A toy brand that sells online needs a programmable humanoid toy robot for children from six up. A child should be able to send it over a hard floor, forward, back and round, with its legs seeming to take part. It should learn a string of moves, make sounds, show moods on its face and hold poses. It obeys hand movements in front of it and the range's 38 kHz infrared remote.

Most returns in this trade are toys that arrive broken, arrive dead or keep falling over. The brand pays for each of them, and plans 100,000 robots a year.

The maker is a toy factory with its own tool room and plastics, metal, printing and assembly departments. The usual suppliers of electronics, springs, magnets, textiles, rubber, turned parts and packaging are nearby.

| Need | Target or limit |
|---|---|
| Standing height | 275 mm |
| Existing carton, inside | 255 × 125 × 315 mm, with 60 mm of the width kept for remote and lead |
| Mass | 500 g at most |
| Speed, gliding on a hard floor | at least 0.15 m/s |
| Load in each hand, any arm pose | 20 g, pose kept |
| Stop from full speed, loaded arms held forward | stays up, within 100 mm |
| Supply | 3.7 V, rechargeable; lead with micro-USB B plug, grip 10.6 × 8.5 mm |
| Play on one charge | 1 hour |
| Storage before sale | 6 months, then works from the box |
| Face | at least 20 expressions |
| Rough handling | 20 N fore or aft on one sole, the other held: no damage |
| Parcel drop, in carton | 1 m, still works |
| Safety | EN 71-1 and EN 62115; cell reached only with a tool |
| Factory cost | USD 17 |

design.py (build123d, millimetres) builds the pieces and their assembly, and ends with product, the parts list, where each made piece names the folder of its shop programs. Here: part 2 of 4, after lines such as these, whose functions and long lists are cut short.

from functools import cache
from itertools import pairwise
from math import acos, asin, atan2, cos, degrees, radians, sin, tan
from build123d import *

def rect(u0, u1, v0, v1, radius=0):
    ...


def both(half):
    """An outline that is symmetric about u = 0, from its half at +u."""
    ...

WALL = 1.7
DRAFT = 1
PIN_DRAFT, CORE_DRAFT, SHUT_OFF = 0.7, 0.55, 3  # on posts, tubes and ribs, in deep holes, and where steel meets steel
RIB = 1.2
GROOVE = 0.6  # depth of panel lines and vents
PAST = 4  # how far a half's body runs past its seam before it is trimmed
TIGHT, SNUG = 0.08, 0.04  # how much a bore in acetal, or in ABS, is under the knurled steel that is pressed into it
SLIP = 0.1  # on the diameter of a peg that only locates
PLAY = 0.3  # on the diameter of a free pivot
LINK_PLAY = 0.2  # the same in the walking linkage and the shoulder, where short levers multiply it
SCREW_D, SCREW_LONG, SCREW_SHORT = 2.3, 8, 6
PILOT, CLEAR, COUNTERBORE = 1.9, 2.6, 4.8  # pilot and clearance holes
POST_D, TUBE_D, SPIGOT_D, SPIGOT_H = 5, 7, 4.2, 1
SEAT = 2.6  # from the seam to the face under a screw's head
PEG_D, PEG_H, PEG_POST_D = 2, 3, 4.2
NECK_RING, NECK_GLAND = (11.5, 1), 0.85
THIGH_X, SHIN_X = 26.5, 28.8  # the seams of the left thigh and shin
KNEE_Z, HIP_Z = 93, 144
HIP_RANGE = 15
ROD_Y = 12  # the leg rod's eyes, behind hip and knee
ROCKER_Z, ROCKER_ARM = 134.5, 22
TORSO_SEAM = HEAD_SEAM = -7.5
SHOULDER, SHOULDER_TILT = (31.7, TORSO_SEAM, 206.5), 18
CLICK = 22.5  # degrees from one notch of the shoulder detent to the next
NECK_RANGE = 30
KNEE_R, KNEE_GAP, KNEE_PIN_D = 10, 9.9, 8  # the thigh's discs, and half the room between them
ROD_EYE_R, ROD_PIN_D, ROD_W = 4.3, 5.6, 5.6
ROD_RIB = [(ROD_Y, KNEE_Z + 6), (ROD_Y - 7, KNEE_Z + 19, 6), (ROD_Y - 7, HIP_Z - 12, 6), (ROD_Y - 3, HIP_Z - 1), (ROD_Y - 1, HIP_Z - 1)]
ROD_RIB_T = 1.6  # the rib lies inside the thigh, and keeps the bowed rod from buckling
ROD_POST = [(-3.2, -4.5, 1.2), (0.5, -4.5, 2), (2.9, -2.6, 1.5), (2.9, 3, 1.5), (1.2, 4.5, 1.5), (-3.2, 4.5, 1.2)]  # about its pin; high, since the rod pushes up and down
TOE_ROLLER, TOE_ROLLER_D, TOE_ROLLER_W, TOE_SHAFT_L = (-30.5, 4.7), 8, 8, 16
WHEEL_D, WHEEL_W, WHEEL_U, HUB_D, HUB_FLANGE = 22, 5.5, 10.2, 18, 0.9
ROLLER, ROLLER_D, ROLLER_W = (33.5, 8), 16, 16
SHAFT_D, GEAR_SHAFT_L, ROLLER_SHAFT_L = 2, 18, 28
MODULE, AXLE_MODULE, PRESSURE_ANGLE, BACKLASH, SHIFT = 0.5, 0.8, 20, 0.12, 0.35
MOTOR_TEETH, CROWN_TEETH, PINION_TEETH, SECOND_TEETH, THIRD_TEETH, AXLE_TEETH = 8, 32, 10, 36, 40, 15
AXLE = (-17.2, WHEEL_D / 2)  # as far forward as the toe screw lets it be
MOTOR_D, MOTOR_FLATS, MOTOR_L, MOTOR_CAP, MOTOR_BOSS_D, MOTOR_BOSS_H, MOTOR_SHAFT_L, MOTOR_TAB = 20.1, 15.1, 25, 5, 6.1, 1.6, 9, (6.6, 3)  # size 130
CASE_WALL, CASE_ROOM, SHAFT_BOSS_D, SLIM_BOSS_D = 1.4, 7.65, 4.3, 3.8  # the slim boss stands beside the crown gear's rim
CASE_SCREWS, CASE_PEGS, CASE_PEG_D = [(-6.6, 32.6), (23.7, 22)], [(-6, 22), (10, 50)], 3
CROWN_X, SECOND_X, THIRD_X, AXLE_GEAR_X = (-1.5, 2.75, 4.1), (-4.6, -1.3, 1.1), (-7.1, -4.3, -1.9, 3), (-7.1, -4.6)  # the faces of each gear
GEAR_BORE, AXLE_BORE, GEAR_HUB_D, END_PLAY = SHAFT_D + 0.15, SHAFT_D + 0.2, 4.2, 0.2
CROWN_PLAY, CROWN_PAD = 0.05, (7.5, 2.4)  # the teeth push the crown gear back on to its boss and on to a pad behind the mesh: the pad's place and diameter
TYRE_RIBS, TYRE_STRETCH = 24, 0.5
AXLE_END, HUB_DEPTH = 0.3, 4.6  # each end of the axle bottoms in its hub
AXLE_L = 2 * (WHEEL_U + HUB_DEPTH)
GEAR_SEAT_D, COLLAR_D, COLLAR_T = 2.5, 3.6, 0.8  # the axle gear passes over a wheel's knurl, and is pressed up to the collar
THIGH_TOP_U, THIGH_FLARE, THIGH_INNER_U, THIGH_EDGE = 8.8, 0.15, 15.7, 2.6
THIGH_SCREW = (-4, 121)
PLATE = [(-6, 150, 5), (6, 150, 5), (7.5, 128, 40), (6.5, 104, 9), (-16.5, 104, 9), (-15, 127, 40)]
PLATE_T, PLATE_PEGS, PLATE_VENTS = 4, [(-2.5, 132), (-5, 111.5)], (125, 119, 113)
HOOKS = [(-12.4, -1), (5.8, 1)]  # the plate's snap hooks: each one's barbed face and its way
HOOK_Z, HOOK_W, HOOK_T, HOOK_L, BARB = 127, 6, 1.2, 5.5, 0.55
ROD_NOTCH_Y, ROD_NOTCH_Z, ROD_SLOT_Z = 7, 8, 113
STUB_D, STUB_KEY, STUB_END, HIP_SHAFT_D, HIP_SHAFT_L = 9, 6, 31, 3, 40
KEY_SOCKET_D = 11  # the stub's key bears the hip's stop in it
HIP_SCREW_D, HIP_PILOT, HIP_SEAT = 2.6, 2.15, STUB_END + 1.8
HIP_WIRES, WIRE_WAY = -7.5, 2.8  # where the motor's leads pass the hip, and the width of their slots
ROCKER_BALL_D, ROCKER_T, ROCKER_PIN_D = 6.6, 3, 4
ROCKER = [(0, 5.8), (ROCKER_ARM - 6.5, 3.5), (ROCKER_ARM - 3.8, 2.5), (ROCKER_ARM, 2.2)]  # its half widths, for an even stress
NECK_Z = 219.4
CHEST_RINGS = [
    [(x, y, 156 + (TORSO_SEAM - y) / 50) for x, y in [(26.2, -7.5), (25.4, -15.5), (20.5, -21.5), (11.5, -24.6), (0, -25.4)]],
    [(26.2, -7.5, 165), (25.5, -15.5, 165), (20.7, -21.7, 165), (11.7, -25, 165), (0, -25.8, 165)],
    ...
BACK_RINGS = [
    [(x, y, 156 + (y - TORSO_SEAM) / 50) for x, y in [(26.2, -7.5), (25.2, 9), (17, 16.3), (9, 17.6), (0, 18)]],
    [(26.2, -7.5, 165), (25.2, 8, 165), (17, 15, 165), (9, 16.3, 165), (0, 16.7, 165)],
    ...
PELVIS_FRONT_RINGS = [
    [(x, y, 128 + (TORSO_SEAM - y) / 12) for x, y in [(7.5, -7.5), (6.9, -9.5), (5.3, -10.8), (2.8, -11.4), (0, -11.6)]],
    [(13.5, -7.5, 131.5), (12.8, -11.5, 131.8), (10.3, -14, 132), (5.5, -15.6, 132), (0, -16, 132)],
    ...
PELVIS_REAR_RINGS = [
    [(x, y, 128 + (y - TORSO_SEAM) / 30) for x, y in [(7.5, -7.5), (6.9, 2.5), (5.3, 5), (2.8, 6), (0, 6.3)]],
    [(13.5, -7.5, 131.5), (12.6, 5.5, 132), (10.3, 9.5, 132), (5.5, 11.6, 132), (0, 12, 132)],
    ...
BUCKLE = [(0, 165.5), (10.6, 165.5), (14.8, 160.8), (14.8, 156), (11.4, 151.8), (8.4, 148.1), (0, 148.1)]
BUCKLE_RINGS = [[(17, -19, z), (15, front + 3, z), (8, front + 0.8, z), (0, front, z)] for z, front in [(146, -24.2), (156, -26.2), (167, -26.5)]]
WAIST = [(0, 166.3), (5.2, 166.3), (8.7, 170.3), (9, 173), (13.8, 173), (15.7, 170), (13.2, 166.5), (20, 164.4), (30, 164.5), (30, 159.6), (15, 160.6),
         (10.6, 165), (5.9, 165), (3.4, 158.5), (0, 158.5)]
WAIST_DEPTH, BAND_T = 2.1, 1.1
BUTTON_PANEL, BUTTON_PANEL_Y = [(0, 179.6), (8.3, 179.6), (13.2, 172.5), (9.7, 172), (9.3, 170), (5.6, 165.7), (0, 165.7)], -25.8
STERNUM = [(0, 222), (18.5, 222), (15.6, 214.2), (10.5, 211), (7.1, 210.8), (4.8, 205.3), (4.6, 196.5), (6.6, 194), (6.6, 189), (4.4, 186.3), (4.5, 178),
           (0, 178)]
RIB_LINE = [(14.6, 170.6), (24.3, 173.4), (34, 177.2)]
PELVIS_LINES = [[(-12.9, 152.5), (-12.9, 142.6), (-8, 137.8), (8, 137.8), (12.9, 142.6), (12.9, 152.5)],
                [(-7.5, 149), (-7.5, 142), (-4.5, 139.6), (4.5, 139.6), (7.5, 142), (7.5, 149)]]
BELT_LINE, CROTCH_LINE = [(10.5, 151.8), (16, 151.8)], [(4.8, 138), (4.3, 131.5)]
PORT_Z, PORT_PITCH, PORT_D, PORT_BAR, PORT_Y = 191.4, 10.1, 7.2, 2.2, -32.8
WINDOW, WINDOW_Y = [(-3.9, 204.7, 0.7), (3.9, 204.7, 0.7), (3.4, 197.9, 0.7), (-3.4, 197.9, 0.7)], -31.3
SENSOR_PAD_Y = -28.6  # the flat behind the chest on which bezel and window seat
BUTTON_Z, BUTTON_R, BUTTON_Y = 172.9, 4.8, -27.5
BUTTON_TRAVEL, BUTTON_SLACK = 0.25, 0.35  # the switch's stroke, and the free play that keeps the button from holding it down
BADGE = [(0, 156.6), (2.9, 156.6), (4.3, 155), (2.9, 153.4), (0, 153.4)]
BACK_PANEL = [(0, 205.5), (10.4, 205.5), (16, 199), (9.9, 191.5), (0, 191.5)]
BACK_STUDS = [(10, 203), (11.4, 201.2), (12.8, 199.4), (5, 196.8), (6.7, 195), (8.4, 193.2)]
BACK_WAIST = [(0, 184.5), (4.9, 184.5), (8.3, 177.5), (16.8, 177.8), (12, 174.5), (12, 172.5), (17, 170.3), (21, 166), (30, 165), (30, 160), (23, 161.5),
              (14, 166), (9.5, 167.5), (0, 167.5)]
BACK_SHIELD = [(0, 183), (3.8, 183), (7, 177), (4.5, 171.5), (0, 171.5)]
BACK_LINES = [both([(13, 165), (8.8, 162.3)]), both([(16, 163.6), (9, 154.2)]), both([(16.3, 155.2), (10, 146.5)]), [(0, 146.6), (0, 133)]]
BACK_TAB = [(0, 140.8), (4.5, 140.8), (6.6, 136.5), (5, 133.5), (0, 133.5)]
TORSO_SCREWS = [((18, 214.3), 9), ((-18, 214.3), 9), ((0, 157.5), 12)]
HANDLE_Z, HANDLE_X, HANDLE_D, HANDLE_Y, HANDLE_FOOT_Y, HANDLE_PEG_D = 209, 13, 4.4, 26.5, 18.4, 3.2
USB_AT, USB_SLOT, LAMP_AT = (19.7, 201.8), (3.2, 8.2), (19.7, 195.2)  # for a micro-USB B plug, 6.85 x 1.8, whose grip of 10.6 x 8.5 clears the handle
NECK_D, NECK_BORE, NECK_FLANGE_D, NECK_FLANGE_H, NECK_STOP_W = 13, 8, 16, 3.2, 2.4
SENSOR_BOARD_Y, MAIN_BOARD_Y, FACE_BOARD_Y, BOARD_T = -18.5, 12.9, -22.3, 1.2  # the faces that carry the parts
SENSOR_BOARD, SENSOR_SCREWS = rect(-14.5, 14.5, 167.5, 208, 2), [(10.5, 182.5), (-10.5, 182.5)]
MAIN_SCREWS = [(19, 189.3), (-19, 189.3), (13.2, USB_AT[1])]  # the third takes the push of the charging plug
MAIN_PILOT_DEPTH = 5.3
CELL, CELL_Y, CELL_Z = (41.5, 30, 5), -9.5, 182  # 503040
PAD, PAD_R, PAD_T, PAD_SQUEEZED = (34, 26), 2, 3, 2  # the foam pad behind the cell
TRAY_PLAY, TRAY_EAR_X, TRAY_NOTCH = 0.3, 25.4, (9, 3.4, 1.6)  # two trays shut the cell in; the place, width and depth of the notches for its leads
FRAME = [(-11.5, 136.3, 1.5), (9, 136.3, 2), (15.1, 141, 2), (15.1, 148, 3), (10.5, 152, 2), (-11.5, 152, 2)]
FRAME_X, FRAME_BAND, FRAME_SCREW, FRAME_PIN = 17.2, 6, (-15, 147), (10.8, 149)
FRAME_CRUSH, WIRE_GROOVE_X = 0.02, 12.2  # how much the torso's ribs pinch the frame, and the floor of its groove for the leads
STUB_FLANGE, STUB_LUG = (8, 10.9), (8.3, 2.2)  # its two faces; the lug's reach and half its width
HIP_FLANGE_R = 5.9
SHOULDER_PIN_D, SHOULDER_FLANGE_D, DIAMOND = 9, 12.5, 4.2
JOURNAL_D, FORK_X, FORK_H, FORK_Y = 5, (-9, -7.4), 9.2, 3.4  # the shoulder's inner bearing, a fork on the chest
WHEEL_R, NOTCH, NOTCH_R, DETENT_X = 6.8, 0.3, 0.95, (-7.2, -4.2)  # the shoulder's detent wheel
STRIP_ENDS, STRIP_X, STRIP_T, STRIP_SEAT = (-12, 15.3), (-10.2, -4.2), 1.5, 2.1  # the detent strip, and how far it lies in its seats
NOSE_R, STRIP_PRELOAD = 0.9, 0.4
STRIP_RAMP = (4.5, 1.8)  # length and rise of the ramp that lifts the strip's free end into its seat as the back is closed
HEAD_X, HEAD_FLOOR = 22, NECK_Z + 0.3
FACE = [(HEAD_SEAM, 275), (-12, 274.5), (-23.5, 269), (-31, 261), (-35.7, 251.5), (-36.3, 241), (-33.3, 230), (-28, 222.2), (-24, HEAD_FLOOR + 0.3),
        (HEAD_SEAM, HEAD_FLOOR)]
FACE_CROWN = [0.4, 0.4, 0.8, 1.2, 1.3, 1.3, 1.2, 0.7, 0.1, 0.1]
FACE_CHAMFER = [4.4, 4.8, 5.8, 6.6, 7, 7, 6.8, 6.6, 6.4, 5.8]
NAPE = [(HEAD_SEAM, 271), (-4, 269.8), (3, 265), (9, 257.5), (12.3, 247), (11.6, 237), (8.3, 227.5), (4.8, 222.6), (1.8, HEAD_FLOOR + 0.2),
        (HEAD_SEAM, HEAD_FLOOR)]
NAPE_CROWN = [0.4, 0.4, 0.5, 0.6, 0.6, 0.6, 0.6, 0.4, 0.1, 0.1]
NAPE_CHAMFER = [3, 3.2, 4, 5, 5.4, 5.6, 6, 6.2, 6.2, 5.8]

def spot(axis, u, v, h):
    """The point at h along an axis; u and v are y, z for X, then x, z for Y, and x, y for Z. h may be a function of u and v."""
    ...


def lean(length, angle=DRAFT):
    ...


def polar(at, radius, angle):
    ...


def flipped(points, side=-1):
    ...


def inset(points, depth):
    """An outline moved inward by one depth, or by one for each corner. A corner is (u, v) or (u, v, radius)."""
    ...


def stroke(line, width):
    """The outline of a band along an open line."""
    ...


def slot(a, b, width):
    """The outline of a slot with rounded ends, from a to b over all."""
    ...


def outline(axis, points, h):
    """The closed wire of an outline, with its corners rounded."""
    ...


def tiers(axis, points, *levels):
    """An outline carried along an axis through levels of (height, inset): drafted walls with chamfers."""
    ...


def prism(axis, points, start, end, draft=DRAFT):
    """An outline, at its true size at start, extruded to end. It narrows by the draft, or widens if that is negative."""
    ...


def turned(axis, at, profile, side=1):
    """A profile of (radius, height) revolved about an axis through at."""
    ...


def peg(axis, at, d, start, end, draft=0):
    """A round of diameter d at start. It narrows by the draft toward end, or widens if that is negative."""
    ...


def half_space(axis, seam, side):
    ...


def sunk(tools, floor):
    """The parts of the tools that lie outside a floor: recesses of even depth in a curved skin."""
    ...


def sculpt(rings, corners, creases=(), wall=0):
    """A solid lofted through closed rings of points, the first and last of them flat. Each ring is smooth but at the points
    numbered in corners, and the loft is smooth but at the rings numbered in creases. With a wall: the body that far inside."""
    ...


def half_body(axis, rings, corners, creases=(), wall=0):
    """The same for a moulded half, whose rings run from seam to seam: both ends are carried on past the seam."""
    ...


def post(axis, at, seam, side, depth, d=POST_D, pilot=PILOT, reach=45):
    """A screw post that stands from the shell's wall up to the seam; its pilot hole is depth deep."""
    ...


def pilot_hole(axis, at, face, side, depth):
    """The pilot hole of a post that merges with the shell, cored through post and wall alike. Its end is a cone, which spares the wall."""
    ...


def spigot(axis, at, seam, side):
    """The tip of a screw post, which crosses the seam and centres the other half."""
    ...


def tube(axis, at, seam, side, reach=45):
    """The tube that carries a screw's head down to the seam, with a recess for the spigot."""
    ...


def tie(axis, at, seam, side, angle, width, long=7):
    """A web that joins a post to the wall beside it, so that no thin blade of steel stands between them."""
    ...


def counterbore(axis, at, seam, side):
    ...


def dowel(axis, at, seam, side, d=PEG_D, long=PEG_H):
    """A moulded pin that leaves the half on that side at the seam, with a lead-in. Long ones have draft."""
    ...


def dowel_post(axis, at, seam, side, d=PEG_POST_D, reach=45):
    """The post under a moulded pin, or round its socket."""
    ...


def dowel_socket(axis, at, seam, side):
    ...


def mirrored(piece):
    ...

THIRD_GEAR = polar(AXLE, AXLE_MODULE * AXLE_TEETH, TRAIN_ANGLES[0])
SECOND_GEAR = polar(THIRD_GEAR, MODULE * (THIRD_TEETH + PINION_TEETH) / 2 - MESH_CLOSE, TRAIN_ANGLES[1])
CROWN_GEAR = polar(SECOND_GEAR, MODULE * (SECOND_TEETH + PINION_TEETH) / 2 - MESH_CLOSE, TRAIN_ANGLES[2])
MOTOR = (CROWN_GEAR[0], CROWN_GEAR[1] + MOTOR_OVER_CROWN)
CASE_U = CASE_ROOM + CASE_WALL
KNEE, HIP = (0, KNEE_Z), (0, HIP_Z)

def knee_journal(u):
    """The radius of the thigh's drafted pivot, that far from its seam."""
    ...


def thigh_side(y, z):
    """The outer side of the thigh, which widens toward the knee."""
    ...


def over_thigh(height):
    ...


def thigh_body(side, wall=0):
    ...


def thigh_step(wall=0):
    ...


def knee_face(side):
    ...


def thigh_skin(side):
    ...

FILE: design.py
@cache
def thigh_room(side):
    back, face = -side * 2, knee_face(side)
    notch = rect(ROD_NOTCH_Y, 25, HIP_Z - ROD_NOTCH_Z, HIP_Z + ROD_NOTCH_Z + 4)
    with BuildPart() as room:
        add(thigh_body(side, WALL))
        if side < 0:
            add(thigh_step(WALL), mode=Mode.SUBTRACT)
        add(prism("X", [(-18.7, 78), (-18.7, 101), (8, 106), (11.5, 103.9), (20, 101), (20, 78)], back, side * KNEE_GAP))  # room for the shin's tongue
        add(peg("X", KNEE, 2 * (KNEE_R - WALL), back, side * (face - WALL - GROOVE), DRAFT))
        add(prism("X", rect(-7.6, 6.5, KNEE_Z + 2, 106), back, side * 13.7))
        add(prism("X", rect(6, 25, 100, ROD_SLOT_Z), back, side * (ROD_W / 2 + 0.3)))
        add(prism("X", notch, back, ROD_W / 2 + 0.3 if side > 0 else -12, PIN_DRAFT))
        journal = turned("X", KNEE, [(2.2, 5), (knee_journal(5) - 0.4, 5), (knee_journal(5.4), 5.4), (knee_journal(20), 20), (2.2, 20)], side)
        add(journal, mode=Mode.SUBTRACT)
        add([prism("X", rect(y - 0.5, y + 0.5, KNEE_Z + 2.8, 114), side * (KNEE_GAP + 0.2), side * 20, -PIN_DRAFT) for y in (-2.2, 2.2)],
            mode=Mode.SUBTRACT)  # ribs that carry the knee
        if side > 0:
            floor, mouth = STUB_END - THIGH_X, PAST / 8
            add([post("X", KNEE, 0, side, 15), tube("X", THIGH_SCREW, 0, side)], mode=Mode.SUBTRACT)
            add(peg("X", HIP, KEY_SOCKET_D, -mouth, 16, -PIN_DRAFT), mode=Mode.SUBTRACT)  # the socket for the hip stub
            add(prism("X", rect(-STUB_KEY / 2 - 0.05, STUB_KEY / 2 + 0.05, HIP_Z - STUB_KEY / 2 - 0.05, HIP_Z + STUB_KEY / 2 + 0.05, 0.8), -mouth, floor, CORE_DRAFT))
            add(peg("X", HIP, HIP_SCREW_D + 0.3, 0, HIP_SEAT - THIGH_X + 1))
            add(prism("X", rect(8, 9.2, HIP_Z - 6, HIP_Z + 5), ROD_W / 2 + 0.4, 16, -PIN_DRAFT), mode=Mode.SUBTRACT)  # keeps the rod's eye on its post
            add([peg("X", at, 3 + SLIP, 6, 20) for at in PLATE_PEGS])
            span = (HOOK_Z - HOOK_W / 2 - 0.3, HOOK_Z + HOOK_W / 2 + 0.3)
            add([prism("X", rect(y - way * (HOOK_T + BARB + 0.3), y + way * 0.2, *span), 6, 20, 0) for y, way in HOOKS])
            add([tiers("X", rect(y + way * 0.1, y + way * 1.4, span[0] + 0.2, span[1] - 0.2), (over_thigh(-HOOK_L), 0), (over_thigh(1), -0.06))
                 for y, way in HOOKS], mode=Mode.SUBTRACT)  # their ledges
        else:
            fork = (ROCKER_BALL_D + LINK_PLAY) / 2 + 0.04
            add([tube("X", KNEE, 0, side), post("X", THIGH_SCREW, 0, side, 11)], mode=Mode.SUBTRACT)
            add(prism("X", rect(-fork - 2, fork + 2, ROCKER_Z - 5.8, ROCKER_Z + 3), -2.5, -14, -PIN_DRAFT), mode=Mode.SUBTRACT)
            add(prism("X", rect(-fork, fork, ROCKER_Z - 4.2, ROCKER_Z + 3.6), -1, -14, PIN_DRAFT))  # the fork in which the rocker's ball lies
            # A keyhole: the motor's plug goes through the stub's hole, and its leads then slide aside into the slot
            add([peg("X", HIP, STUB_D + 0.2, -4, -10), prism("X", slot((HIP_WIRES - WIRE_WAY / 2, HIP_Z), HIP, WIRE_WAY), -4, -10, 0)])
    return room.part


@cache
def thigh_half(side):
    with BuildPart() as half:
        add(thigh_skin(side))
        add(thigh_room(side), mode=Mode.SUBTRACT)
        add(spigot("X", KNEE if side > 0 else THIGH_SCREW, 0, side))
    return half.part


def make_left_outer_thigh():
    return thigh_half(1)


def make_left_inner_thigh():
    return thigh_half(-1)


def make_right_outer_thigh():
    return mirrored(thigh_half(1))


def make_right_inner_thigh():
    return mirrored(thigh_half(-1))


def plate_hook(y, way):
    """It stands on the plate's rim, and its square barb catches behind a ledge in the thigh: only a tool gets the plate off."""
    z, catch, foot = HOOK_Z - HOOK_W / 2 - 1, -HOOK_L - 0.03, PLATE_T - WALL + 0.4
    section = [(foot, 0.8), (0, 1.4), (0, 0), (catch, 0), (catch - 0.03, BARB + 0.1), (catch - 0.6, BARB + 0.1), (catch - 2.4, -0.2),
               (catch - 2.4, 0.1 - HOOK_T), (foot, -HOOK_T - 0.05)]
    hook = Solid.extrude(Face(outline("Z", [(thigh_side(y, z) + h, y + way * out) for h, out in section], z)), Vector(-THIGH_FLARE, 0, 1) * (HOOK_W + 2))
    return hook & prism("X", rect(y - 3, y + 3, z + 1, z + 1 + HOOK_W), 17, 3)


@cache
def make_left_thigh_plate():
    with BuildPart() as plate:
        add(tiers("X", PLATE, (over_thigh(0), 0), (over_thigh(PLATE_T - 1), 0.7), (over_thigh(PLATE_T), 1.8)))
        add(tiers("X", PLATE, (over_thigh(-1), WALL), (over_thigh(PLATE_T - WALL), WALL + 1)), mode=Mode.SUBTRACT)
        add([tiers("X", slot((1.5, z + 2.5), (-8.5, z - 2.5), 2), (over_thigh(PLATE_T + 1), -0.1), (over_thigh(PLATE_T - GROOVE), 0.1)) for z in PLATE_VENTS],
            mode=Mode.SUBTRACT)
        add([dowel("X", at, thigh_side(*at) + PLATE_T - WALL + 0.4, 1, 3, 5.5) for at in PLATE_PEGS])
        add([plate_hook(*hook) for hook in HOOKS])
    return plate.part


def make_right_thigh_plate():
    return mirrored(make_left_thigh_plate())


@cache
def make_leg_rod():
    bow = [(ROD_Y + 0.8, KNEE_Z + 2), (ROD_Y - 0.2, KNEE_Z + 12), (ROD_Y - 1.6, KNEE_Z + 19), (ROD_Y - 1.6, HIP_Z - 12), (ROD_Y - 0.6, HIP_Z - 2)]
    with BuildPart() as rod:
        for side in (1, -1):
            add(prism("X", stroke(bow, 3.8), 0, side * ROD_W / 2))
            add(prism("X", ROD_RIB, 0, side * ROD_RIB_T / 2))
            add([peg("X", (ROD_Y, z), 2 * ROD_EYE_R, 0, side * ROD_W / 2, DRAFT) for z in (KNEE_Z, HIP_Z)])
        add([peg("X", (ROD_Y, z), ROD_PIN_D + LINK_PLAY, -ROD_W, ROD_W) for z in (KNEE_Z, HIP_Z)], mode=Mode.SUBTRACT)
    return rod.part


# ---------------------------------------------------------------- Torso. side is -1 for the front shell and 1 for the rear shell.

def across(rings):
    """Rings from seam to seam, from their left halves."""
    return [[Vector(*p) for p in both(ring)] for ring in rings]


@cache
def trunk_body(side, wall=0):
    if side < 0:
        return half_body("Y", across(CHEST_RINGS), [1, 7], [1, 2, 3, 4], wall)
    return half_body("Y", across(BACK_RINGS), [1, 2, 6, 7], [1, 3, 4], wall)


@cache
def pelvis_body(side, wall=0):
    return half_body("Y", across(PELVIS_FRONT_RINGS if side < 0 else PELVIS_REAR_RINGS), [1, 7], [1, 2], wall)


def hexagon(radius):
    return [polar((0, BUTTON_Z), radius, 60 * k) for k in range(6)]


def ports(play, end):
    """The figure of the sensor bezel: three rounds on a bar."""
    start = SENSOR_PAD_Y + play
    rounds = [peg("Y", (k * PORT_PITCH, PORT_Z), PORT_D + 2 * play + (0.6 if k == 0 else 0), start, end, DRAFT) for k in (-1, 0, 1)]
    return [*rounds, prism("Y", rect(-PORT_PITCH, PORT_PITCH, PORT_Z - PORT_BAR / 2 - play, PORT_Z + PORT_BAR / 2 + play), start, end + 0.4)]


def groove(shape, side, near, far):
    """The tool for a panel line or panel, between two distances from the torso's seam."""
    return prism("Y", shape, TORSO_SEAM + side * near, TORSO_SEAM + side * far, -PIN_DRAFT)


def at_shoulder(side):
    """The frame of a shoulder cap at rest, with the robot standing straight."""
    return Location((side * SHOULDER[0], *SHOULDER[1:]), (0, -side * SHOULDER_TILT, 0))


def on_both_shoulders(solid):
    left = solid.moved(at_shoulder(1))
    return [left, left.mirror(Plane.YZ)]


NECK = (0, TORSO_SEAM)
NECK_TOP, NECK_RING_Z = HEAD_FLOOR + WALL + 0.2, HEAD_FLOOR + WALL / 2
TRAY_SEAM, TRAY_H, TRAY_SCREWS = CELL_Y + PAD_SQUEEZED / 2, (CELL[2] + PAD_SQUEEZED) / 2 + RIB, [(s * TRAY_EAR_X, CELL_Z) for s in (1, -1)]


def neck_flange():
    """The friction ring is stretched over its chamfer. A rib in the head runs in its notch, and stops on the flanks."""
    r, top = NECK_FLANGE_D / 2, NECK_TOP + NECK_FLANGE_H
    flank = lambda reach: polar(polar(NECK, NECK_STOP_W / 2 + 0.02, -NECK_RANGE), reach, 90 - NECK_RANGE)
    flange = turned("Z", NECK, [(5, NECK_TOP - 0.1), (r, NECK_TOP + 0.1), (r, top - 1.3), (r - 0.7, top - 0.6), (5, top - 0.5)])
    return flange - prism("Z", both([flank(2), flank(2 * r)]), NECK_TOP - 1, top + 1, 0)


@cache
def torso_skin(side):
    with BuildPart() as skin:
        r, root, top = NECK_D / 2, (NECK_D + PLAY) / 2 - NECK_GLAND, NECK_TOP + NECK_FLANGE_H
        ring_groove = [(r, NECK_RING_Z - 0.7), (root, NECK_RING_Z - 0.65), (root, NECK_RING_Z + 0.65), (r, NECK_RING_Z + 0.7)]
        neck = [(0, NECK_Z - 1), (r, NECK_Z - 1), *ring_groove, (r, top - 0.4), (1, top + 0.5), (0, top + 0.5)]
        for body in (trunk_body(side), pelvis_body(side), turned("Z", NECK, neck), neck_flange()):
            add(body & half_space("Y", TORSO_SEAM, side))
        if side < 0:
            for line in [*PELVIS_LINES, *(flipped(line, s) for line in (BELT_LINE, CROTCH_LINE) for s in (1, -1))]:
                add(sunk([groove(stroke(line, 0.5), side, 5.5, 18)], pelvis_body(side, 0.4)), mode=Mode.SUBTRACT)
            add(sculpt([[Vector(*p) for p in both(ring)] for ring in BUCKLE_RINGS], [0, 1, 5, 6]) & prism("Y", both(BUCKLE), -19.5, -28, 2))
            add(sunk([prism("Y", both(WAIST), -31, TORSO_SEAM + 1, PIN_DRAFT)], trunk_body(side, WAIST_DEPTH)), mode=Mode.SUBTRACT)
            add(tiers("Y", both(BUTTON_PANEL), (BUTTON_PANEL_Y, 0), (-35, -0.9)), mode=Mode.SUBTRACT)
            lines = [groove(flipped(stroke(RIB_LINE, 0.8), s), side, -1, 23) for s in (1, -1)]
            add(sunk([groove(both(STERNUM), side, 9.5, 28), *lines], trunk_body(side, GROOVE)), mode=Mode.SUBTRACT)
            add(prism("Y", both(BADGE), -25, -26.6, 10))
        else:
            add(sunk([prism("Y", both(BACK_WAIST), 22, TORSO_SEAM - 1, PIN_DRAFT)], trunk_body(side, WAIST_DEPTH - BAND_T)), mode=Mode.SUBTRACT)
            add(sunk([groove(both(BACK_SHIELD), side, 21, 30)], trunk_body(side, WAIST_DEPTH - BAND_T + 0.35)), mode=Mode.SUBTRACT)
            add(pelvis_body(side, -GROOVE) & prism("Y", both(BACK_TAB), 11, 22))
            panel = groove(both(BACK_PANEL), side, 22, 32) - [prism("Y", stroke([(-5.2 - 2 * k, 197.5 - 1.3 * k), (-10 - 1.6 * k, 202.5 - 1.6 * k)], 1), 26, 11,
                0) for k in range(3)]
            panel -= [peg("Y", at, 1.1, 26, 11) for at in BACK_STUDS]
            lines = [groove(flipped(stroke([(17.5, 177.6), *RIB_LINE[1:]], 0.8), s), side, -1, 28) for s in (1, -1)]
            belt = sunk([groove(stroke(line, 0.6), side, 18.5, 30) for line in BACK_LINES], pelvis_body(side, 0.4))
            for tools in ([panel, *lines], belt):
                add(sunk(tools, trunk_body(side, GROOVE - 0.1)), mode=Mode.SUBTRACT)
            add([peg("Y", (s * HANDLE_X, HANDLE_Z), 7.4, HANDLE_FOOT_Y, 25, -DRAFT) for s in (1, -1)], mode=Mode.SUBTRACT)
            add([peg("Y", (s * HANDLE_X, HANDLE_Z), 7, HANDLE_FOOT_Y - 2.5, HANDLE_FOOT_Y) for s in (1, -1)])
            add([counterbore("Y", at, TORSO_SEAM, side) for at, _ in TORSO_SCREWS], mode=Mode.SUBTRACT)
            add([prism("Y", rect(*(at + s * size / 2 for at, size in zip(USB_AT, USB_SLOT) for s in (-1, 1)), 0.9), 13, 25, -DRAFT),
                 peg("Y", LAMP_AT, 1.3, 25, 16.5)], mode=Mode.SUBTRACT)
    return skin.part


STRIP_Z = -WHEEL_R - 1.4  # the top of the detent strip, under its wheel


def strip_seat(side):
    """In the shoulder's frame: the seat for one end of the detent strip. A ramp leads into the rear one."""
    end, low, (long, rise) = abs(STRIP_ENDS[side > 0]), STRIP_Z - STRIP_T - 0.02, STRIP_RAMP if side > 0 else (0, 0.5)
    mouth, play = end - STRIP_SEAT, 0.3 if side > 0 else 0.15
    block = prism("Y", rect(STRIP_X[0] - 1.2, 0, low - rise - 1, STRIP_Z + 1.4), side * (mouth - long), side * 25, -CORE_DRAFT)
    block -= prism("Y", rect(STRIP_X[0] - play, STRIP_X[1] + play, low, STRIP_Z + 0.3), side * WHEEL_R, side * (end + 0.2), 0)
    if side > 0:
        block -= prism("X", [(mouth, low), (mouth - 1.2 * long, low - 1.2 * rise), (mouth - 1.2 * long, 0), (mouth, 0)], STRIP_X[0] - 2, 1, 0)
        block -= prism("Y", rect(STRIP_X[0] + 1.6, STRIP_X[1] - 1.6, low - 0.9, STRIP_Z + 0.2), mouth - long - 1, 26, CORE_DRAFT)  # cored
    return block


def shoulder_fork(end):
    """In the shoulder's frame: the inner bearing, from the seam to end. It takes the push of the strip and the weight of the arm, and keeps the wheel on its key."""
    r = (JOURNAL_D + LINK_PLAY) / 2
    web = prism("Y", rect(*FORK_X, -FORK_H / 2, FORK_H / 2), 0, end, CORE_DRAFT if end > 0 else -CORE_DRAFT)
    throat = [(0, r), (FORK_Y - 0.8, r + 0.03), (FORK_Y + 0.2, r + 0.8)]
    return web - [peg("X", (0, 0), 2 * r, FORK_X[0] - 1, FORK_X[1] + 1) if end < 0 else prism("X", [(y, -z) for y, z in throat[::-1]] + throat, FORK_X[0] - 1, FORK_X[1] + 1, 0)]


def frame_ribs(side):
    """A rib at each side of the pelvis frame's band. Its notch pinches the frame at floor, roof and end, and passes the rocker."""
    fit = inset(FRAME, lean(FRAME_BAND + RIB / 2, PIN_DRAFT) + FRAME_CRUSH)
    floor, roof, past = fit[0][1], fit[-1][1], TORSO_SEAM - 2 * side
    if side < 0:
        notch = [(past, floor), fit[0], fit[-1], (past, roof)]
    else:
        notch = [(past, ROCKER_Z - 2.2), (6.3, ROCKER_Z - 1.9), (6.3, floor - 0.4), (6.7, floor), *fit[1:5], (7.5, roof), (6.5, roof + 0.3), (past, roof + 0.6)]
    ribs = [prism("Y", rect(s * (FRAME_BAND + 0.25), s * (FRAME_BAND + 0.25 + RIB), 127, 155), TORSO_SEAM + side * 0.2, TORSO_SEAM + side * 30, -CORE_DRAFT) for s in (1, -1)]
    return sunk(ribs, prism("X", notch, -10, 10, 0))

@cache
def torso_room(side):
    seam = TORSO_SEAM
    with BuildPart() as room:
        add(trunk_body(side, WALL))
        if side < 0:
            add(sunk([prism("Y", both([(0, 180.8), (9, 180.8), (15.3, 174), (17.4, 170), (20, 166), (32, 166), (32, 150), (0, 150)]), seam + 5, -35,
                            -PIN_DRAFT)], trunk_body(side, WAIST_DEPTH + 1.4)), mode=Mode.SUBTRACT)
            add(prism("Y", both([(0, 181.2), (9.2, 181.2), (13, 175), (10, 165), (0, 165)]), BUTTON_PANEL_Y + WALL, -36, -2), mode=Mode.SUBTRACT)
            add(prism("Y", hexagon(BUTTON_R + 1.8), BUTTON_PANEL_Y + WALL, -15, -DRAFT))
            add(prism("Y", both([(0, 186.2), (14.5, 186.2), (14.5, 196.3), (5.8, 196.5), (5.8, 206), (0, 206)]), SENSOR_PAD_Y, -36, -2), mode=Mode.SUBTRACT)
            add(prism("Y", both([(0, 186.4), (14.3, 186.4), (14.3, 196.1), (5.6, 196.3), (5.6, 205.8), (0, 205.8)]), SENSOR_PAD_Y, -20, -2))
            add([*ports(0.1, -36), prism("Y", inset(WINDOW, -0.1), SENSOR_PAD_Y + 0.1, -36),
                 prism("Y", hexagon(BUTTON_R + 0.25), BUTTON_PANEL_Y + WALL + 0.1, -30)])
        else:
            add(sunk([prism("Y", rect(-40, 40, 150, 185.8), seam - 5, 25, -PIN_DRAFT)], trunk_body(side, WALL + 0.6)), mode=Mode.SUBTRACT)
        add(pelvis_body(side, WALL))
        add(peg("Z", NECK, NECK_BORE, NECK_Z - 4, NECK_TOP + NECK_FLANGE_H + 1))
        add(on_both_shoulders(peg("X", (0, 0), SHOULDER_PIN_D + LINK_PLAY, -4, 1)))
        add(frame_pocket(side))
        add([*frame_ribs(side), *on_both_shoulders(strip_seat(side))], mode=Mode.SUBTRACT)
        add([tie("Y", at, seam, side, 90, 3.6) for at, _ in TORSO_SCREWS[:2]], mode=Mode.SUBTRACT)
        if side < 0:
            add([post("Y", at, seam, side, depth) for at, depth in TORSO_SCREWS], mode=Mode.SUBTRACT)
            add([post("Y", at, SENSOR_BOARD_Y - PAST / 8, side, 6.5, reach=15) for at in SENSOR_SCREWS], mode=Mode.SUBTRACT)
            add([post("Y", at, TRAY_SEAM - SEAT / 2 - PAST / 8, side, 11, reach=20) for at in TRAY_SCREWS], mode=Mode.SUBTRACT)
            add(on_both_shoulders(shoulder_fork(-25)), mode=Mode.SUBTRACT)
        else:
            add([tube("Y", at, seam, side) for at, _ in TORSO_SCREWS], mode=Mode.SUBTRACT)
            add([peg("Y", at, POST_D, MAIN_BOARD_Y, MAIN_BOARD_Y + 15, -PIN_DRAFT) for at in MAIN_SCREWS], mode=Mode.SUBTRACT)
            add([pilot_hole("Y", at, MAIN_BOARD_Y, side, MAIN_PILOT_DEPTH) for at in MAIN_SCREWS])
            add([peg("Y", (s * HANDLE_X, HANDLE_Z), 6, HANDLE_FOOT_Y - 4, 24, -PIN_DRAFT) for s in (1, -1)], mode=Mode.SUBTRACT)
            add([peg("Y", (s * HANDLE_X, HANDLE_Z), HANDLE_PEG_D + 0.05, 10, HANDLE_FOOT_Y + 1) for s in (1, -1)])
    return room.part


def frame_pocket(side):
    """What the pelvis frame and the rocker's ends need of one shell, opening toward its seam."""
    if side < 0:
        cheek = prism("Y", rect(-25, 25, FRAME[0][1] - 0.1, FRAME[-1][1] + 0.1), FRAME[0][0] - 0.1, TORSO_SEAM + 2, -PIN_DRAFT)
    else:
        shape = [(TORSO_SEAM - 2, ROCKER_Z - 2.2), (6.5, ROCKER_Z - 1.9), *((y, z) for y, z, _ in inset(FRAME, -0.1)[1:5]),
                 (TORSO_SEAM - 2, FRAME[-1][1] + 0.4)]
        cheek = prism("X", shape, -25, 25, 0)
    return cheek


@cache
def torso_half(side):
    with BuildPart() as half:
        add(torso_skin(side))
        add(torso_room(side), mode=Mode.SUBTRACT)
        if side < 0:
            add([spigot("Y", at, TORSO_SEAM, side) for at, _ in TORSO_SCREWS] + [prong for fork in on_both_shoulders(shoulder_fork(FORK_Y)) for prong in fork.solids()])
    return half.part


def make_torso_front():
    return torso_half(-1)


def make_torso_rear():
    return torso_half(1)


def waist_band_blank():
    return prism("Y", inset(both(WAIST), 0.1), -31, TORSO_SEAM - 0.3, PIN_DRAFT) - trunk_body(-1, WAIST_DEPTH - 0.03)


def make_waist_band():
    with BuildPart() as band:
        add(trunk_body(-1, WAIST_DEPTH - BAND_T))
        add(waist_band_blank(), mode=Mode.INTERSECT)
    return band.part


def make_sensor_bezel():
    with BuildPart() as bezel:
        add(ports(0, PORT_Y))
        add(prism("Y", rect(-14, 14, PORT_Z - 4, PORT_Z + 4, 1), SENSOR_PAD_Y + RIB, SENSOR_PAD_Y))
        add([turned("Y", (k * PORT_PITCH, PORT_Z), [(0, PORT_Y - 1), (2.9, PORT_Y - 1), (2.9, PORT_Y), (2.59, PORT_Y + 0.3), (2.53, -27), (0, -27)])
             for k in (-1, 0, 1)], mode=Mode.SUBTRACT)
    return bezel.part


def make_receiver_window():
    with BuildPart() as window:
        add(tiers("Y", WINDOW, (SENSOR_PAD_Y, 0), (WINDOW_Y + 0.4, 0.05), (WINDOW_Y, 0.45)))
        add(prism("Y", rect(-5.2, 5.2, 196.6, 205.5, 1), SENSOR_PAD_Y + RIB, SENSOR_PAD_Y))
        add(prism("Y", inset(WINDOW, 1.3), SENSOR_PAD_Y + RIB + 1, WINDOW_Y + WALL), mode=Mode.SUBTRACT)
    return window.part


BUTTON_BACK = SENSOR_BOARD_Y - 5  # on the plunger of a switch that is 5 high


def make_power_button():
    flange = BUTTON_PANEL_Y + WALL + BUTTON_SLACK
    with BuildPart() as button:
        add(tiers("Y", hexagon(BUTTON_R), (flange, 0), (BUTTON_Y + 0.8, 0.05), (BUTTON_Y, 1)))
        add(prism("Y", hexagon(BUTTON_R + 1.3), flange + 1, flange))
        add(turned("Y", (0, BUTTON_Z), [(0, BUTTON_BACK), (2.6, BUTTON_BACK), (2.8, flange + 2), (0, flange + 2)]), mode=Mode.SUBTRACT)
    return button.part


@cache
def make_cell_tray():
    """Two of these, rim to rim on z = 0, hold the whole of the pouch and its pad between flat floors."""
    long, wide = (size / 2 + TRAY_PLAY for size in CELL[:2])
    with BuildPart() as tray:
        add(prism("Z", rect(-long - RIB, long + RIB, -wide - RIB, wide + RIB, RIB + 0.5), 0, -TRAY_H))
        add(prism("Z", rect(-TRAY_EAR_X - 3, TRAY_EAR_X + 3, -3, 3, 2.8), 0, -SEAT / 2))
        add(tray_room(), mode=Mode.SUBTRACT)
        add([peg("Z", (s * TRAY_EAR_X, 0), CLEAR, 1, -SEAT) for s in (1, -1)], mode=Mode.SUBTRACT)
    return tray.part


def tray_room():
    (long, wide), (y, notch_w, notch_h) = (size / 2 + TRAY_PLAY for size in CELL[:2]), TRAY_NOTCH
    notches = [prism("Z", rect(-long - RIB - 0.6, long + RIB + 0.6, s * y - notch_w / 2, s * y + notch_w / 2), 0, -notch_h, SHUT_OFF) for s in (1, -1)]
    return prism("Z", rect(-long, long, -wide, wide, 0.5), 0, RIB - TRAY_H) + notches


def make_back_handle():
    bend = 4
    with BuildPart() as handle:
        with BuildLine(Plane.XY.offset(HANDLE_Z)) as path:
            FilletPolyline((-HANDLE_X, HANDLE_FOOT_Y + 1), (-HANDLE_X, HANDLE_Y), (HANDLE_X, HANDLE_Y), (HANDLE_X, HANDLE_FOOT_Y + 1), radius=bend)
        with BuildSketch(Plane(path.line @ 0, z_dir=path.line % 0)):
            Circle(HANDLE_D / 2)
        sweep(path=path.line)
        foot = [(0, -4), (HANDLE_PEG_D / 2 - 0.4, -4), (HANDLE_PEG_D / 2, -3.6), (HANDLE_PEG_D / 2, 0), (3.3, 0.03), (3.2, 1.3), (2.3, 2.2), (0, 2.2)]
        add([turned("Y", (s * HANDLE_X, HANDLE_Z), [(r, HANDLE_FOOT_Y + h) for r, h in foot]) for s in (1, -1)])
    return handle.part


# ---------------------------------------------------------------- Foot drive, the same in both legs; side is -1 for the gear case and 1 for its cover

CASE = [(AXLE[0] - 8.8, 2.3, 6), (MOTOR[0] + 10.4, 2.3, 4), (MOTOR[0] + 11.7, 16, 0), (MOTOR[0] + 11.7, MOTOR[1] + MOTOR_L + 0.1 + CASE_WALL, 2),
        (MOTOR[0] - 11.7, MOTOR[1] + MOTOR_L + 0.1 + CASE_WALL, 2), (MOTOR[0] - 11.7, 28.3, 0), (AXLE[0] + 4, 28.3, 6), (AXLE[0] - 8.8, 15.5, 6)]
GEAR_PLACES = [(CROWN_GEAR, CROWN_X), (SECOND_GEAR, SECOND_X), (THIRD_GEAR, THIRD_X)]


@cache
def case_skin(side):
    ear = SEAT if side > 0 else 6
    with BuildPart() as skin:
        add(prism("X", CASE, 0, side * CASE_U, PIN_DRAFT))
        for y, z in CASE_SCREWS:
            wall = MOTOR[0] + (11 if y > MOTOR[0] else -11)
            add([peg("X", (y, z), POST_D + 1.4, 0, side * ear, DRAFT), prism("X", rect(y, wall, z - 1, z + 1), 0, side * (ear - 0.2))])
        add([dowel("X", at, side * CASE_U, -side, CASE_PEG_D) for at in CASE_PEGS])
        add(peg("X", AXLE, POST_D, side * CASE_U, side * (WHEEL_U - END_PLAY), DRAFT))
        add([peg("X", at, SHAFT_BOSS_D, side * CASE_U, side * (WHEEL_U - END_PLAY), DRAFT) for at, _ in GEAR_PLACES])
    return skin.part


def shaft_seat(at, face, side):
    """A gear's shaft lies between two blind seats. The case's is close, and holds it upright; the cover's has a wide lead-in that finds it."""
    end, r, lead = GEAR_SHAFT_L / 2 + 0.15, SHAFT_D / 2 + (0.03 if side > 0 else 0.01), 0.4 if side > 0 else 0.3
    mouth = r + lean(end - face, CORE_DRAFT)
    return turned("X", at, [(0, face - 0.1), (mouth + lead + 0.1, face - 0.1), (mouth, face + lead), (r, end), (0, end)], side)


@cache
def case_room(side):
    back, top = -2 * side, MOTOR[1] + MOTOR_L
    with BuildPart() as room:
        add(prism("X", inset(CASE, CASE_WALL - 0.1), back, side * CASE_ROOM, PIN_DRAFT))
        add(prism("X", rect(MOTOR[0] - 11, MOTOR[0] + 11, MOTOR[1] - RIB - 0.1, MOTOR[1] - 0.1), 0, side * 9, -PIN_DRAFT),
            mode=Mode.SUBTRACT)  # the motor's seat
        add(peg("Z", (0, MOTOR[0]), MOTOR_BOSS_D + 0.1, MOTOR[1] - 2, top + 3))
        add([prism("X", rect(MOTOR[0] + s * MOTOR_TAB[0] - 1.2, MOTOR[0] + s * MOTOR_TAB[0] + 1.2, top - 1, top + 3), back, side * 2) for s in (1, -1)])
        for at, faces in GEAR_PLACES:
            face = side * faces[-1 if side > 0 else 0] + (CROWN_PLAY if (at, side) == (CROWN_GEAR, 1) else END_PLAY)
            add(peg("X", at, SLIM_BOSS_D if (at, side) == (SECOND_GEAR, 1) else SHAFT_BOSS_D, side * face, side * 9, -PIN_DRAFT), mode=Mode.SUBTRACT)
            add(shaft_seat(at, face, side))
        if side > 0:
            face = END_PLAY - AXLE_GEAR_X[0]
            add(peg("X", polar(CROWN_GEAR, CROWN_PAD[0], 90), CROWN_PAD[1], CROWN_X[2] + 2 * CROWN_PLAY, 9, -PIN_DRAFT), mode=Mode.SUBTRACT)
            add(peg("X", AXLE, SHAFT_BOSS_D, face, 9), mode=Mode.SUBTRACT)
        else:
            face = END_PLAY + COLLAR_T - AXLE_GEAR_X[0]
            add(peg("X", AXLE, COLLAR_D + 0.6, 0, -face, DRAFT))
        add(turned("X", AXLE, [(0, face - 0.1), (AXLE_BORE / 2 + 0.5, face - 0.1), (AXLE_BORE / 2, face + 0.4), (AXLE_BORE / 2, 11), (0, 11)], side))
        for at in CASE_SCREWS:
            add([peg("X", at, CLEAR, -1, SEAT + 1), peg("X", at, SPIGOT_D + 0.1, -1, SPIGOT_H)] if side > 0 else peg("X", at, PILOT, 1, -7, CORE_DRAFT))
    return room.part


def case_half(side):
    with BuildPart() as half:
        add(case_skin(side))
        add(case_room(side), mode=Mode.SUBTRACT)
        if side < 0:
            add([spigot("X", at, 0, side) for at in CASE_SCREWS])
    return half.part


@cache
def make_gear_case():
    return case_half(-1)


@cache
def make_gear_cover():
    return case_half(1)


def half_tooth(count, shift, radius, module=MODULE):
    """Half the angle that an involute tooth takes up at that radius, in radians."""
    involute, pressure, pitch = lambda a: tan(a) - a, radians(PRESSURE_ANGLE), module * count / 2
    at_pitch = (module * (radians(90) + 2 * shift * tan(pressure)) - BACKLASH / 2) / (2 * pitch)
    return at_pitch + involute(pressure) - involute(acos(min(1, pitch * cos(pressure) / radius)))


def toothed(count, shift, start, end, axis="X", module=MODULE):
    """A spur gear about an axis. Pinions, which have a positive shift, have their tips shortened."""
    pitch = module * count / 2
    root, tip = pitch - module * (1.25 - shift), pitch + module * (shift + (0.85 if shift > 0 else 1))
    foot = max(root, pitch * cos(radians(PRESSURE_ANGLE)))
    point = lambda tooth, flank, r: spot(axis, *polar((0, 0), r, 360 * tooth / count + flank * degrees(half_tooth(count, shift, r, module))), start)
    edges = []
    for tooth in range(count):
        edges += [Edge.make_three_point_arc(*(point(tooth, flank, r) for r in (foot, 0.55 * foot + 0.45 * tip, tip))) for flank in (-1, 1)]
        edges += [Edge.make_line(point(tooth, flank, root), point(tooth, flank, foot)) for flank in (-1, 1) if foot > root]
        edges += [Edge.make_line(point(tooth, -1, tip), point(tooth, 1, tip)), Edge.make_line(point(tooth, 1, root), point(tooth + 1, -1, root))]
    return Solid.extrude(Face(Wire(edges)), spot(axis, 0, 0, end - start))


def crown_section(radius, thinned):
    """A crown tooth across one radius: the rack that the motor's pinion rolls on there."""
    rolling = max(radius * MOTOR_TEETH / CROWN_TEETH, MODULE * MOTOR_TEETH / 2)
    slope = tan(acos(MODULE * MOTOR_TEETH / 2 * cos(radians(PRESSURE_ANGLE)) / rolling))
    half = lambda x: rolling * (radians(180) / MOTOR_TEETH - half_tooth(MOTOR_TEETH, SHIFT, rolling)) + (x - rolling) * slope - thinned
    return outline("Y", both([(half(1.7), 1.7), (half(CROWN_X[1]) - 0.06, CROWN_X[1])]), radius).rotate(Axis.Y, 90)


@cache
def make_crown_gear():
    pitch = MODULE * CROWN_TEETH / 2
    tooth = Solid.make_loft([crown_section(pitch - 0.7, 0.13), crown_section(pitch, 0.04), crown_section(pitch + 0.85, 0.05)], ruled=True)
    with BuildPart() as gear:
        add(peg("X", (0, 0), 2 * pitch + 2, *CROWN_X[1:]))
        add([tooth.rotate(Axis.X, 360 * k / CROWN_TEETH) for k in range(CROWN_TEETH)])
        add(toothed(PINION_TEETH, SHIFT, *CROWN_X[:2]))
        add(peg("X", (0, 0), GEAR_BORE, -10, 10), mode=Mode.SUBTRACT)
    return gear.part


@cache
def make_second_gear():
    with BuildPart() as gear:
        add([toothed(PINION_TEETH, SHIFT, *SECOND_X[:2]), toothed(SECOND_TEETH, -SHIFT, *SECOND_X[1:])])
        add(peg("X", (0, 0), GEAR_BORE, -10, 10), mode=Mode.SUBTRACT)
    return gear.part


@cache
def make_third_gear():
    low, step, face, hub = THIRD_X
    with BuildPart() as gear:
        add([toothed(AXLE_TEETH, 0, low, step, module=AXLE_MODULE), toothed(THIRD_TEETH, -SHIFT, step, face)])
        add(peg("X", (0, 0), GEAR_HUB_D, hub, face, -DRAFT))
        add(turned("X", (0, 0), [(GEAR_HUB_D / 2, low), (3.7, low), (3.6, step), (GEAR_HUB_D / 2 + 0.1, step)]), mode=Mode.SUBTRACT)  # cored
        add(peg("X", (0, 0), GEAR_BORE, -10, 10), mode=Mode.SUBTRACT)
    return gear.part


@cache
def make_axle_gear():
    with BuildPart() as gear:
        add(toothed(AXLE_TEETH, 0, *AXLE_GEAR_X, module=AXLE_MODULE))
        add(peg("X", (0, 0), GEAR_SEAT_D - TIGHT, -10, 10), mode=Mode.SUBTRACT)
    return gear.part


def axle_profile():
    r, seat, end, (low, high) = SHAFT_D / 2, GEAR_SEAT_D / 2, AXLE_L / 2, AXLE_GEAR_X
    return [(0, -end), (r - AXLE_END, -end), (r, AXLE_END - end), (r, low - COLLAR_T), (COLLAR_D / 2, low - COLLAR_T), (COLLAR_D / 2, low), (seat, low),
            (seat, high - AXLE_END), (r, high + 0.2), (r, end - AXLE_END), (r - AXLE_END, end), (0, end)]


@cache
def make_axle():
    with BuildPart() as axle:
        add(turned("X", (0, 0), axle_profile()))
    return axle.part


def cored_wheel(outer, inner, width, hub):
    """A rim and a hub on a web in the middle."""
    half = [(0, width / 2), (hub / 2, width / 2), (hub / 2 + lean(width / 2), 0.7), (inner / 2 - lean(width / 2), 0.7), (inner / 2, width / 2),
            (outer[1] / 2, width / 2)]
    middle = [(outer[0] / 2, 0)] if outer[0] != outer[1] else []
    return turned("X", (0, 0), [*half, *middle, *((r, -x) for r, x in half[::-1])])


@cache
def make_wheel_hub():
    """The flange, at +x, is outboard and keeps the tyre on."""
    end, r, bore = WHEEL_W / 2, HUB_D / 2, (SHAFT_D - TIGHT) / 2
    with BuildPart() as hub:
        add(cored_wheel((HUB_D - 1, HUB_D - 1), HUB_D - 2.6, WHEEL_W, POST_D))
        add(turned("X", (0, 0), [(r - 1, -end), (r - 0.4, -end), (r - 0.04, 0.4 - end), (r + 0.01, end - HUB_FLANGE), (r + 0.9, end - HUB_FLANGE),
                                 (r + 0.9, end), (r - 1, end)]))
        add(turned("X", (0, 0), [(0, -end), (bore + 0.3, -end), (bore, 0.3 - end), (bore, HUB_DEPTH - end), (0, HUB_DEPTH - end)]), mode=Mode.SUBTRACT)
    return hub.part


@cache
def make_tyre():
    with BuildPart() as tyre:
        with BuildSketch(Plane.YZ):
            Circle(WHEEL_D / 2)
            with PolarLocations(WHEEL_D / 2 + 0.3, TYRE_RIBS, 180 / TYRE_RIBS):
                Circle(0.75, mode=Mode.SUBTRACT)
            Circle((HUB_D - TYRE_STRETCH) / 2, mode=Mode.SUBTRACT)
        extrude(amount=(WHEEL_W - HUB_FLANGE) / 2, both=True)
    return tyre.part


@cache
def make_heel_roller():
    with BuildPart() as roller:
        add(cored_wheel((ROLLER_D, ROLLER_D - 0.3), ROLLER_D - 3.4, ROLLER_W, POST_D))
        add(peg("X", (0, 0), AXLE_BORE, -10, 10), mode=Mode.SUBTRACT)
    return roller.part


@cache
def make_toe_roller():
    r, end = TOE_ROLLER_D / 2, TOE_ROLLER_W / 2
    with BuildPart() as roller:
        add(turned("X", (0, 0), [(0, -end), (r - 0.5, -end), (r - 0.1, 0.4 - end), (r, 0), (r - 0.1, end - 0.4), (r - 0.5, end), (0, end)]))
        add(peg("X", (0, 0), AXLE_BORE, -10, 10), mode=Mode.SUBTRACT)
    return roller.part


# ---------------------------------------------------------------- Pelvis frame; side is 1 for its left half

CHANNEL = ROCKER[0][1] + 0.4
KEEL = rect(-CHANNEL - 1.5, CHANNEL + 1.5, ROCKER_Z - ROCKER_T / 2 - 1.9, FRAME[0][1] + 1.4, 1.8)
ROD_FACE = THIGH_X - ROD_W / 2 - 0.2
WIRE_GROOVE = rect(HIP_WIRES - WIRE_WAY / 2 - 0.3, HIP_WIRES + WIRE_WAY / 2 - 0.3, HIP_Z - 3, HIP_Z + 12, 1)


@cache
def frame_skin(side):
    ear = FRAME_BAND if side > 0 else SEAT
    band = [(y, max(z, FRAME[0][1]), r) for y, z, r in inset(FRAME, [-1, -0.7, -0.7, -0.7, -1, -1])]
    with BuildPart() as skin:
        add(prism("X", FRAME, 0, side * FRAME_X, PIN_DRAFT))
        add(prism("X", band, 0, side * FRAME_BAND))  # lies between two ribs of the torso
        add(prism("X", KEEL, 0, side * 3.4))
        add(peg("X", FRAME_SCREW, POST_D + 1.4, 0, side * ear, DRAFT))
        pin_r, end = ROD_PIN_D / 2, THIGH_X + ROD_W / 2
        add(prism("X", [(ROD_Y + y, HIP_Z + z, r) for y, z, r in ROD_POST], side * FRAME_X, side * ROD_FACE, CORE_DRAFT))
        add(turned("X", (ROD_Y, HIP_Z), [(0, ROD_FACE), (pin_r + 0.02, ROD_FACE), (pin_r - 0.04, end - 0.4), (pin_r - 0.4, end), (0, end)], side))
        add(prism("X", WIRE_GROOVE, side * WIRE_GROOVE_X, side * (FRAME_X + 1), -DRAFT), mode=Mode.SUBTRACT)  # open to the top, so that the leads are laid in
    return skin.part


@cache
def frame_room(side):
    back, half = -2 * side, STUB_LUG[1]
    flank = lambda s, r: polar(polar(HIP, half, s * (90 + HIP_RANGE)), r, s * HIP_RANGE)
    with BuildPart() as room:
        add(prism("X", inset(FRAME, WALL - 0.1), back, side * (FRAME_X - WALL), PIN_DRAFT))
        add(peg("X", HIP, 2 * HIP_FLANGE_R + 1.2, side * (STUB_FLANGE[1] + END_PLAY), side * FRAME_X, -PIN_DRAFT), mode=Mode.SUBTRACT)
        add(prism("X", rect(-3.5, 3.5, HIP_Z - 8, HIP_Z + 8), side * (STUB_FLANGE[1] + END_PLAY), side * FRAME_X, -PIN_DRAFT), mode=Mode.SUBTRACT)
        ends = [[flank(s, 6), flank(s, 10.2), (flank(s, 10.2)[0], HIP_Z + s * 8), (2.6, HIP_Z + s * 8), (2.6, HIP_Z + s * 5.7), (4.2, HIP_Z + s * 4.7)]
                for s in (1, -1)]
        add([prism("X", inset(end, 0.02), side * STUB_FLANGE[0], side * FRAME_X, -PIN_DRAFT) for end in ends], mode=Mode.SUBTRACT)  # the ends of the lug's slot
        add(prism("X", rect(FRAME[0][0] - 1, -3, HIP_Z - 4.3, HIP_Z + 10), side * (STUB_FLANGE[1] + END_PLAY), side * FRAME_X, -PIN_DRAFT), mode=Mode.SUBTRACT)  # round the groove
        add(peg("X", HIP, 2 * HIP_FLANGE_R + 0.6, back, side * (STUB_FLANGE[1] + END_PLAY), DRAFT / 2))
        add(turned("X", HIP, [(0, 0), (STUB_D / 2 + 0.55, STUB_FLANGE[1] + END_PLAY - 0.01), ((STUB_D + LINK_PLAY) / 2 + 0.05, STUB_FLANGE[1] + 0.6), ((STUB_D + LINK_PLAY) / 2 - 0.04, 19),
                              (0, 19)], side))
        add(prism("X", rect(ROD_Y - 3.6, ROD_Y + 3, HIP_Z - 6, HIP_Z + 8), side * (STUB_FLANGE[1] + 2.6), side * FRAME_X, -PIN_DRAFT),
            mode=Mode.SUBTRACT)  # the post's root
        add(peg("X", (ROD_Y, HIP_Z), 2.4, 0, side * (ROD_FACE + 1.5), PIN_DRAFT))
        # The rocker's channel with its two bearings
        add(prism("X", rect(-CHANNEL, CHANNEL, ROCKER_Z - ROCKER_T / 2 - 0.2, ROCKER_Z + ROCKER_T / 2 + 0.2), back, side * 5, PIN_DRAFT))
        add(peg("Z", (0, 0), ROCKER_PIN_D + LINK_PLAY, ROCKER_Z - 5, ROCKER_Z + 5))
        add(dowel_post("X", FRAME_PIN, 0, side, PEG_POST_D, FRAME_X), mode=Mode.SUBTRACT)
        if side < 0:
            add(dowel_socket("X", FRAME_PIN, 0, side))
        add(peg("X", FRAME_SCREW, PILOT, -1, 7, CORE_DRAFT) if side > 0 else [peg("X", FRAME_SCREW, CLEAR, 1, -SEAT - 1),
            peg("X", FRAME_SCREW, SPIGOT_D + 0.1, 1, -SPIGOT_H)])
    return room.part


def frame_half(side):
    with BuildPart() as half:
        add(frame_skin(side))
        add(frame_room(side), mode=Mode.SUBTRACT)
        if side > 0:
            add([spigot("X", FRAME_SCREW, 0, side), dowel("X", FRAME_PIN, 0, side)])
    return half.part


def make_left_pelvis_frame():
    return frame_half(1)


def make_right_pelvis_frame():
    return frame_half(-1)


@cache
def make_hip_stub():
    """About the hip axis, on the left; the right one is turned over."""
    (inner, outer), (reach, half), r = STUB_FLANGE, STUB_LUG, STUB_D / 2
    with BuildPart() as stub:
        add(turned("X", (0, 0), [(0, inner), (HIP_FLANGE_R, inner), (HIP_FLANGE_R, outer), (r + 0.05, outer), (r - 0.12, THIGH_X - 0.4), (r - 0.4, THIGH_X),
                                 (0, THIGH_X)]))
        add(prism("X", rect(0, reach, -half, half), inner, outer, 0))
        add(tiers("X", rect(-STUB_KEY / 2, STUB_KEY / 2, -STUB_KEY / 2, STUB_KEY / 2, 0.9), (THIGH_X, 0), (STUB_END - 0.4, lean(STUB_END - THIGH_X, CORE_DRAFT)),
                  (STUB_END, 0.4)))
        add([peg("X", (0, 0), HIP_SHAFT_D + 0.28, inner, HIP_SHAFT_L / 2 + 0.2, CORE_DRAFT),
             peg("X", (0, 0), HIP_PILOT, STUB_END, HIP_SEAT - SCREW_LONG - 1, CORE_DRAFT)], mode=Mode.SUBTRACT)
    return stub.part


def make_rocker():
    arm = both([(x, -y) for x, y in ROCKER] + ROCKER[::-1])
    with BuildPart() as rocker:
        with Locations((ROCKER_ARM, 0, 0), (-ROCKER_ARM, 0, 0)):
            Sphere(ROCKER_BALL_D / 2)
        Box(3 * ROCKER_ARM, 10, ROCKER_T, mode=Mode.INTERSECT)
        for side in (1, -1):
            add(prism("Z", arm, 0, side * ROCKER_T / 2, 4))
            add(dowel("Z", (0, 0), side * ROCKER_T / 2, -side, ROCKER_PIN_D, 1.8))
    return rocker.part


# ---------------------------------------------------------------- Shoulder detent, about the swing axis

@cache
def make_detent_wheel():
    """Notched all round: the arm has no stop, so its key never bears more than the click."""
    with BuildPart() as wheel:
        with BuildSketch(Plane.YZ):
            Circle(WHEEL_R)
            with PolarLocations(WHEEL_R - NOTCH + NOTCH_R, round(360 / CLICK)):
                Circle(NOTCH_R, mode=Mode.SUBTRACT)
            RegularPolygon(DIAMOND + 0.05, 4, mode=Mode.SUBTRACT)
        extrude(amount=(DETENT_X[1] - DETENT_X[0]) / 2, both=True)
    return wheel.part


@cache
def make_detent_strip():
    """Drawn straight: its nose stands in the wheel by the preload."""
    nose, (front, rear) = NOTCH - WHEEL_R + STRIP_PRELOAD - NOSE_R, STRIP_ENDS
    with BuildPart() as strip:
        with BuildSketch(Plane.YZ):
            with Locations(((front + rear) / 2, STRIP_Z - STRIP_T / 2)):
                Rectangle(rear - front, STRIP_T)
            with Locations((0, nose)):
                Circle(NOSE_R)
            Polygon((-1.6, STRIP_Z), (1.6, STRIP_Z), (NOSE_R - 0.04, nose + 0.1), (0.04 - NOSE_R, nose + 0.1), align=None)
        extrude(amount=(STRIP_X[1] - STRIP_X[0]) / 2, both=True)
        chamfer([edge for end in strip.faces().filter_by(Plane.XZ) for edge in end.edges().filter_by(Axis.Z)], 0.8)
    return strip.part


# ---------------------------------------------------------------- Head. side is -1 for the front shell and 1 for the rear shell.

@cache
def head_body(side, wall=0):
    shape, crown, chamfer, corner = (FACE, FACE_CROWN, FACE_CHAMFER, 17.8) if side < 0 else (NAPE, NAPE_CROWN, NAPE_CHAMFER, 16)
    closed = [(HEAD_SEAM - side * 20, shape[0][1] + 0.4), *shape, (HEAD_SEAM - side * 20, shape[-1][1] - 0.4)]

    def ring(x, depths, share=1, slope=0):
        drawn = inset(closed, [share * d for d in (depths[0], *depths, depths[-1])])[1:-1]
        drawn[0], drawn[-1] = (HEAD_SEAM, drawn[0][1]), (HEAD_SEAM, drawn[-1][1])
        return [Vector(x * (1 - slope * abs(p[0] - HEAD_SEAM)), *p[:2]) for p in drawn]

    flat = tan(radians(DRAFT)) / HEAD_X
    rings = [ring(-HEAD_X, chamfer, 1, flat), ring(-HEAD_X + 1.3, chamfer, 0.55, flat), ring(-corner, crown), ring(0, crown, 0), ring(corner, crown),
             ring(HEAD_X - 1.3, chamfer, 0.55, flat), ring(HEAD_X, chamfer, 1, flat)]
    return half_body("Y", rings, [1, 8], [2, 4], wall)
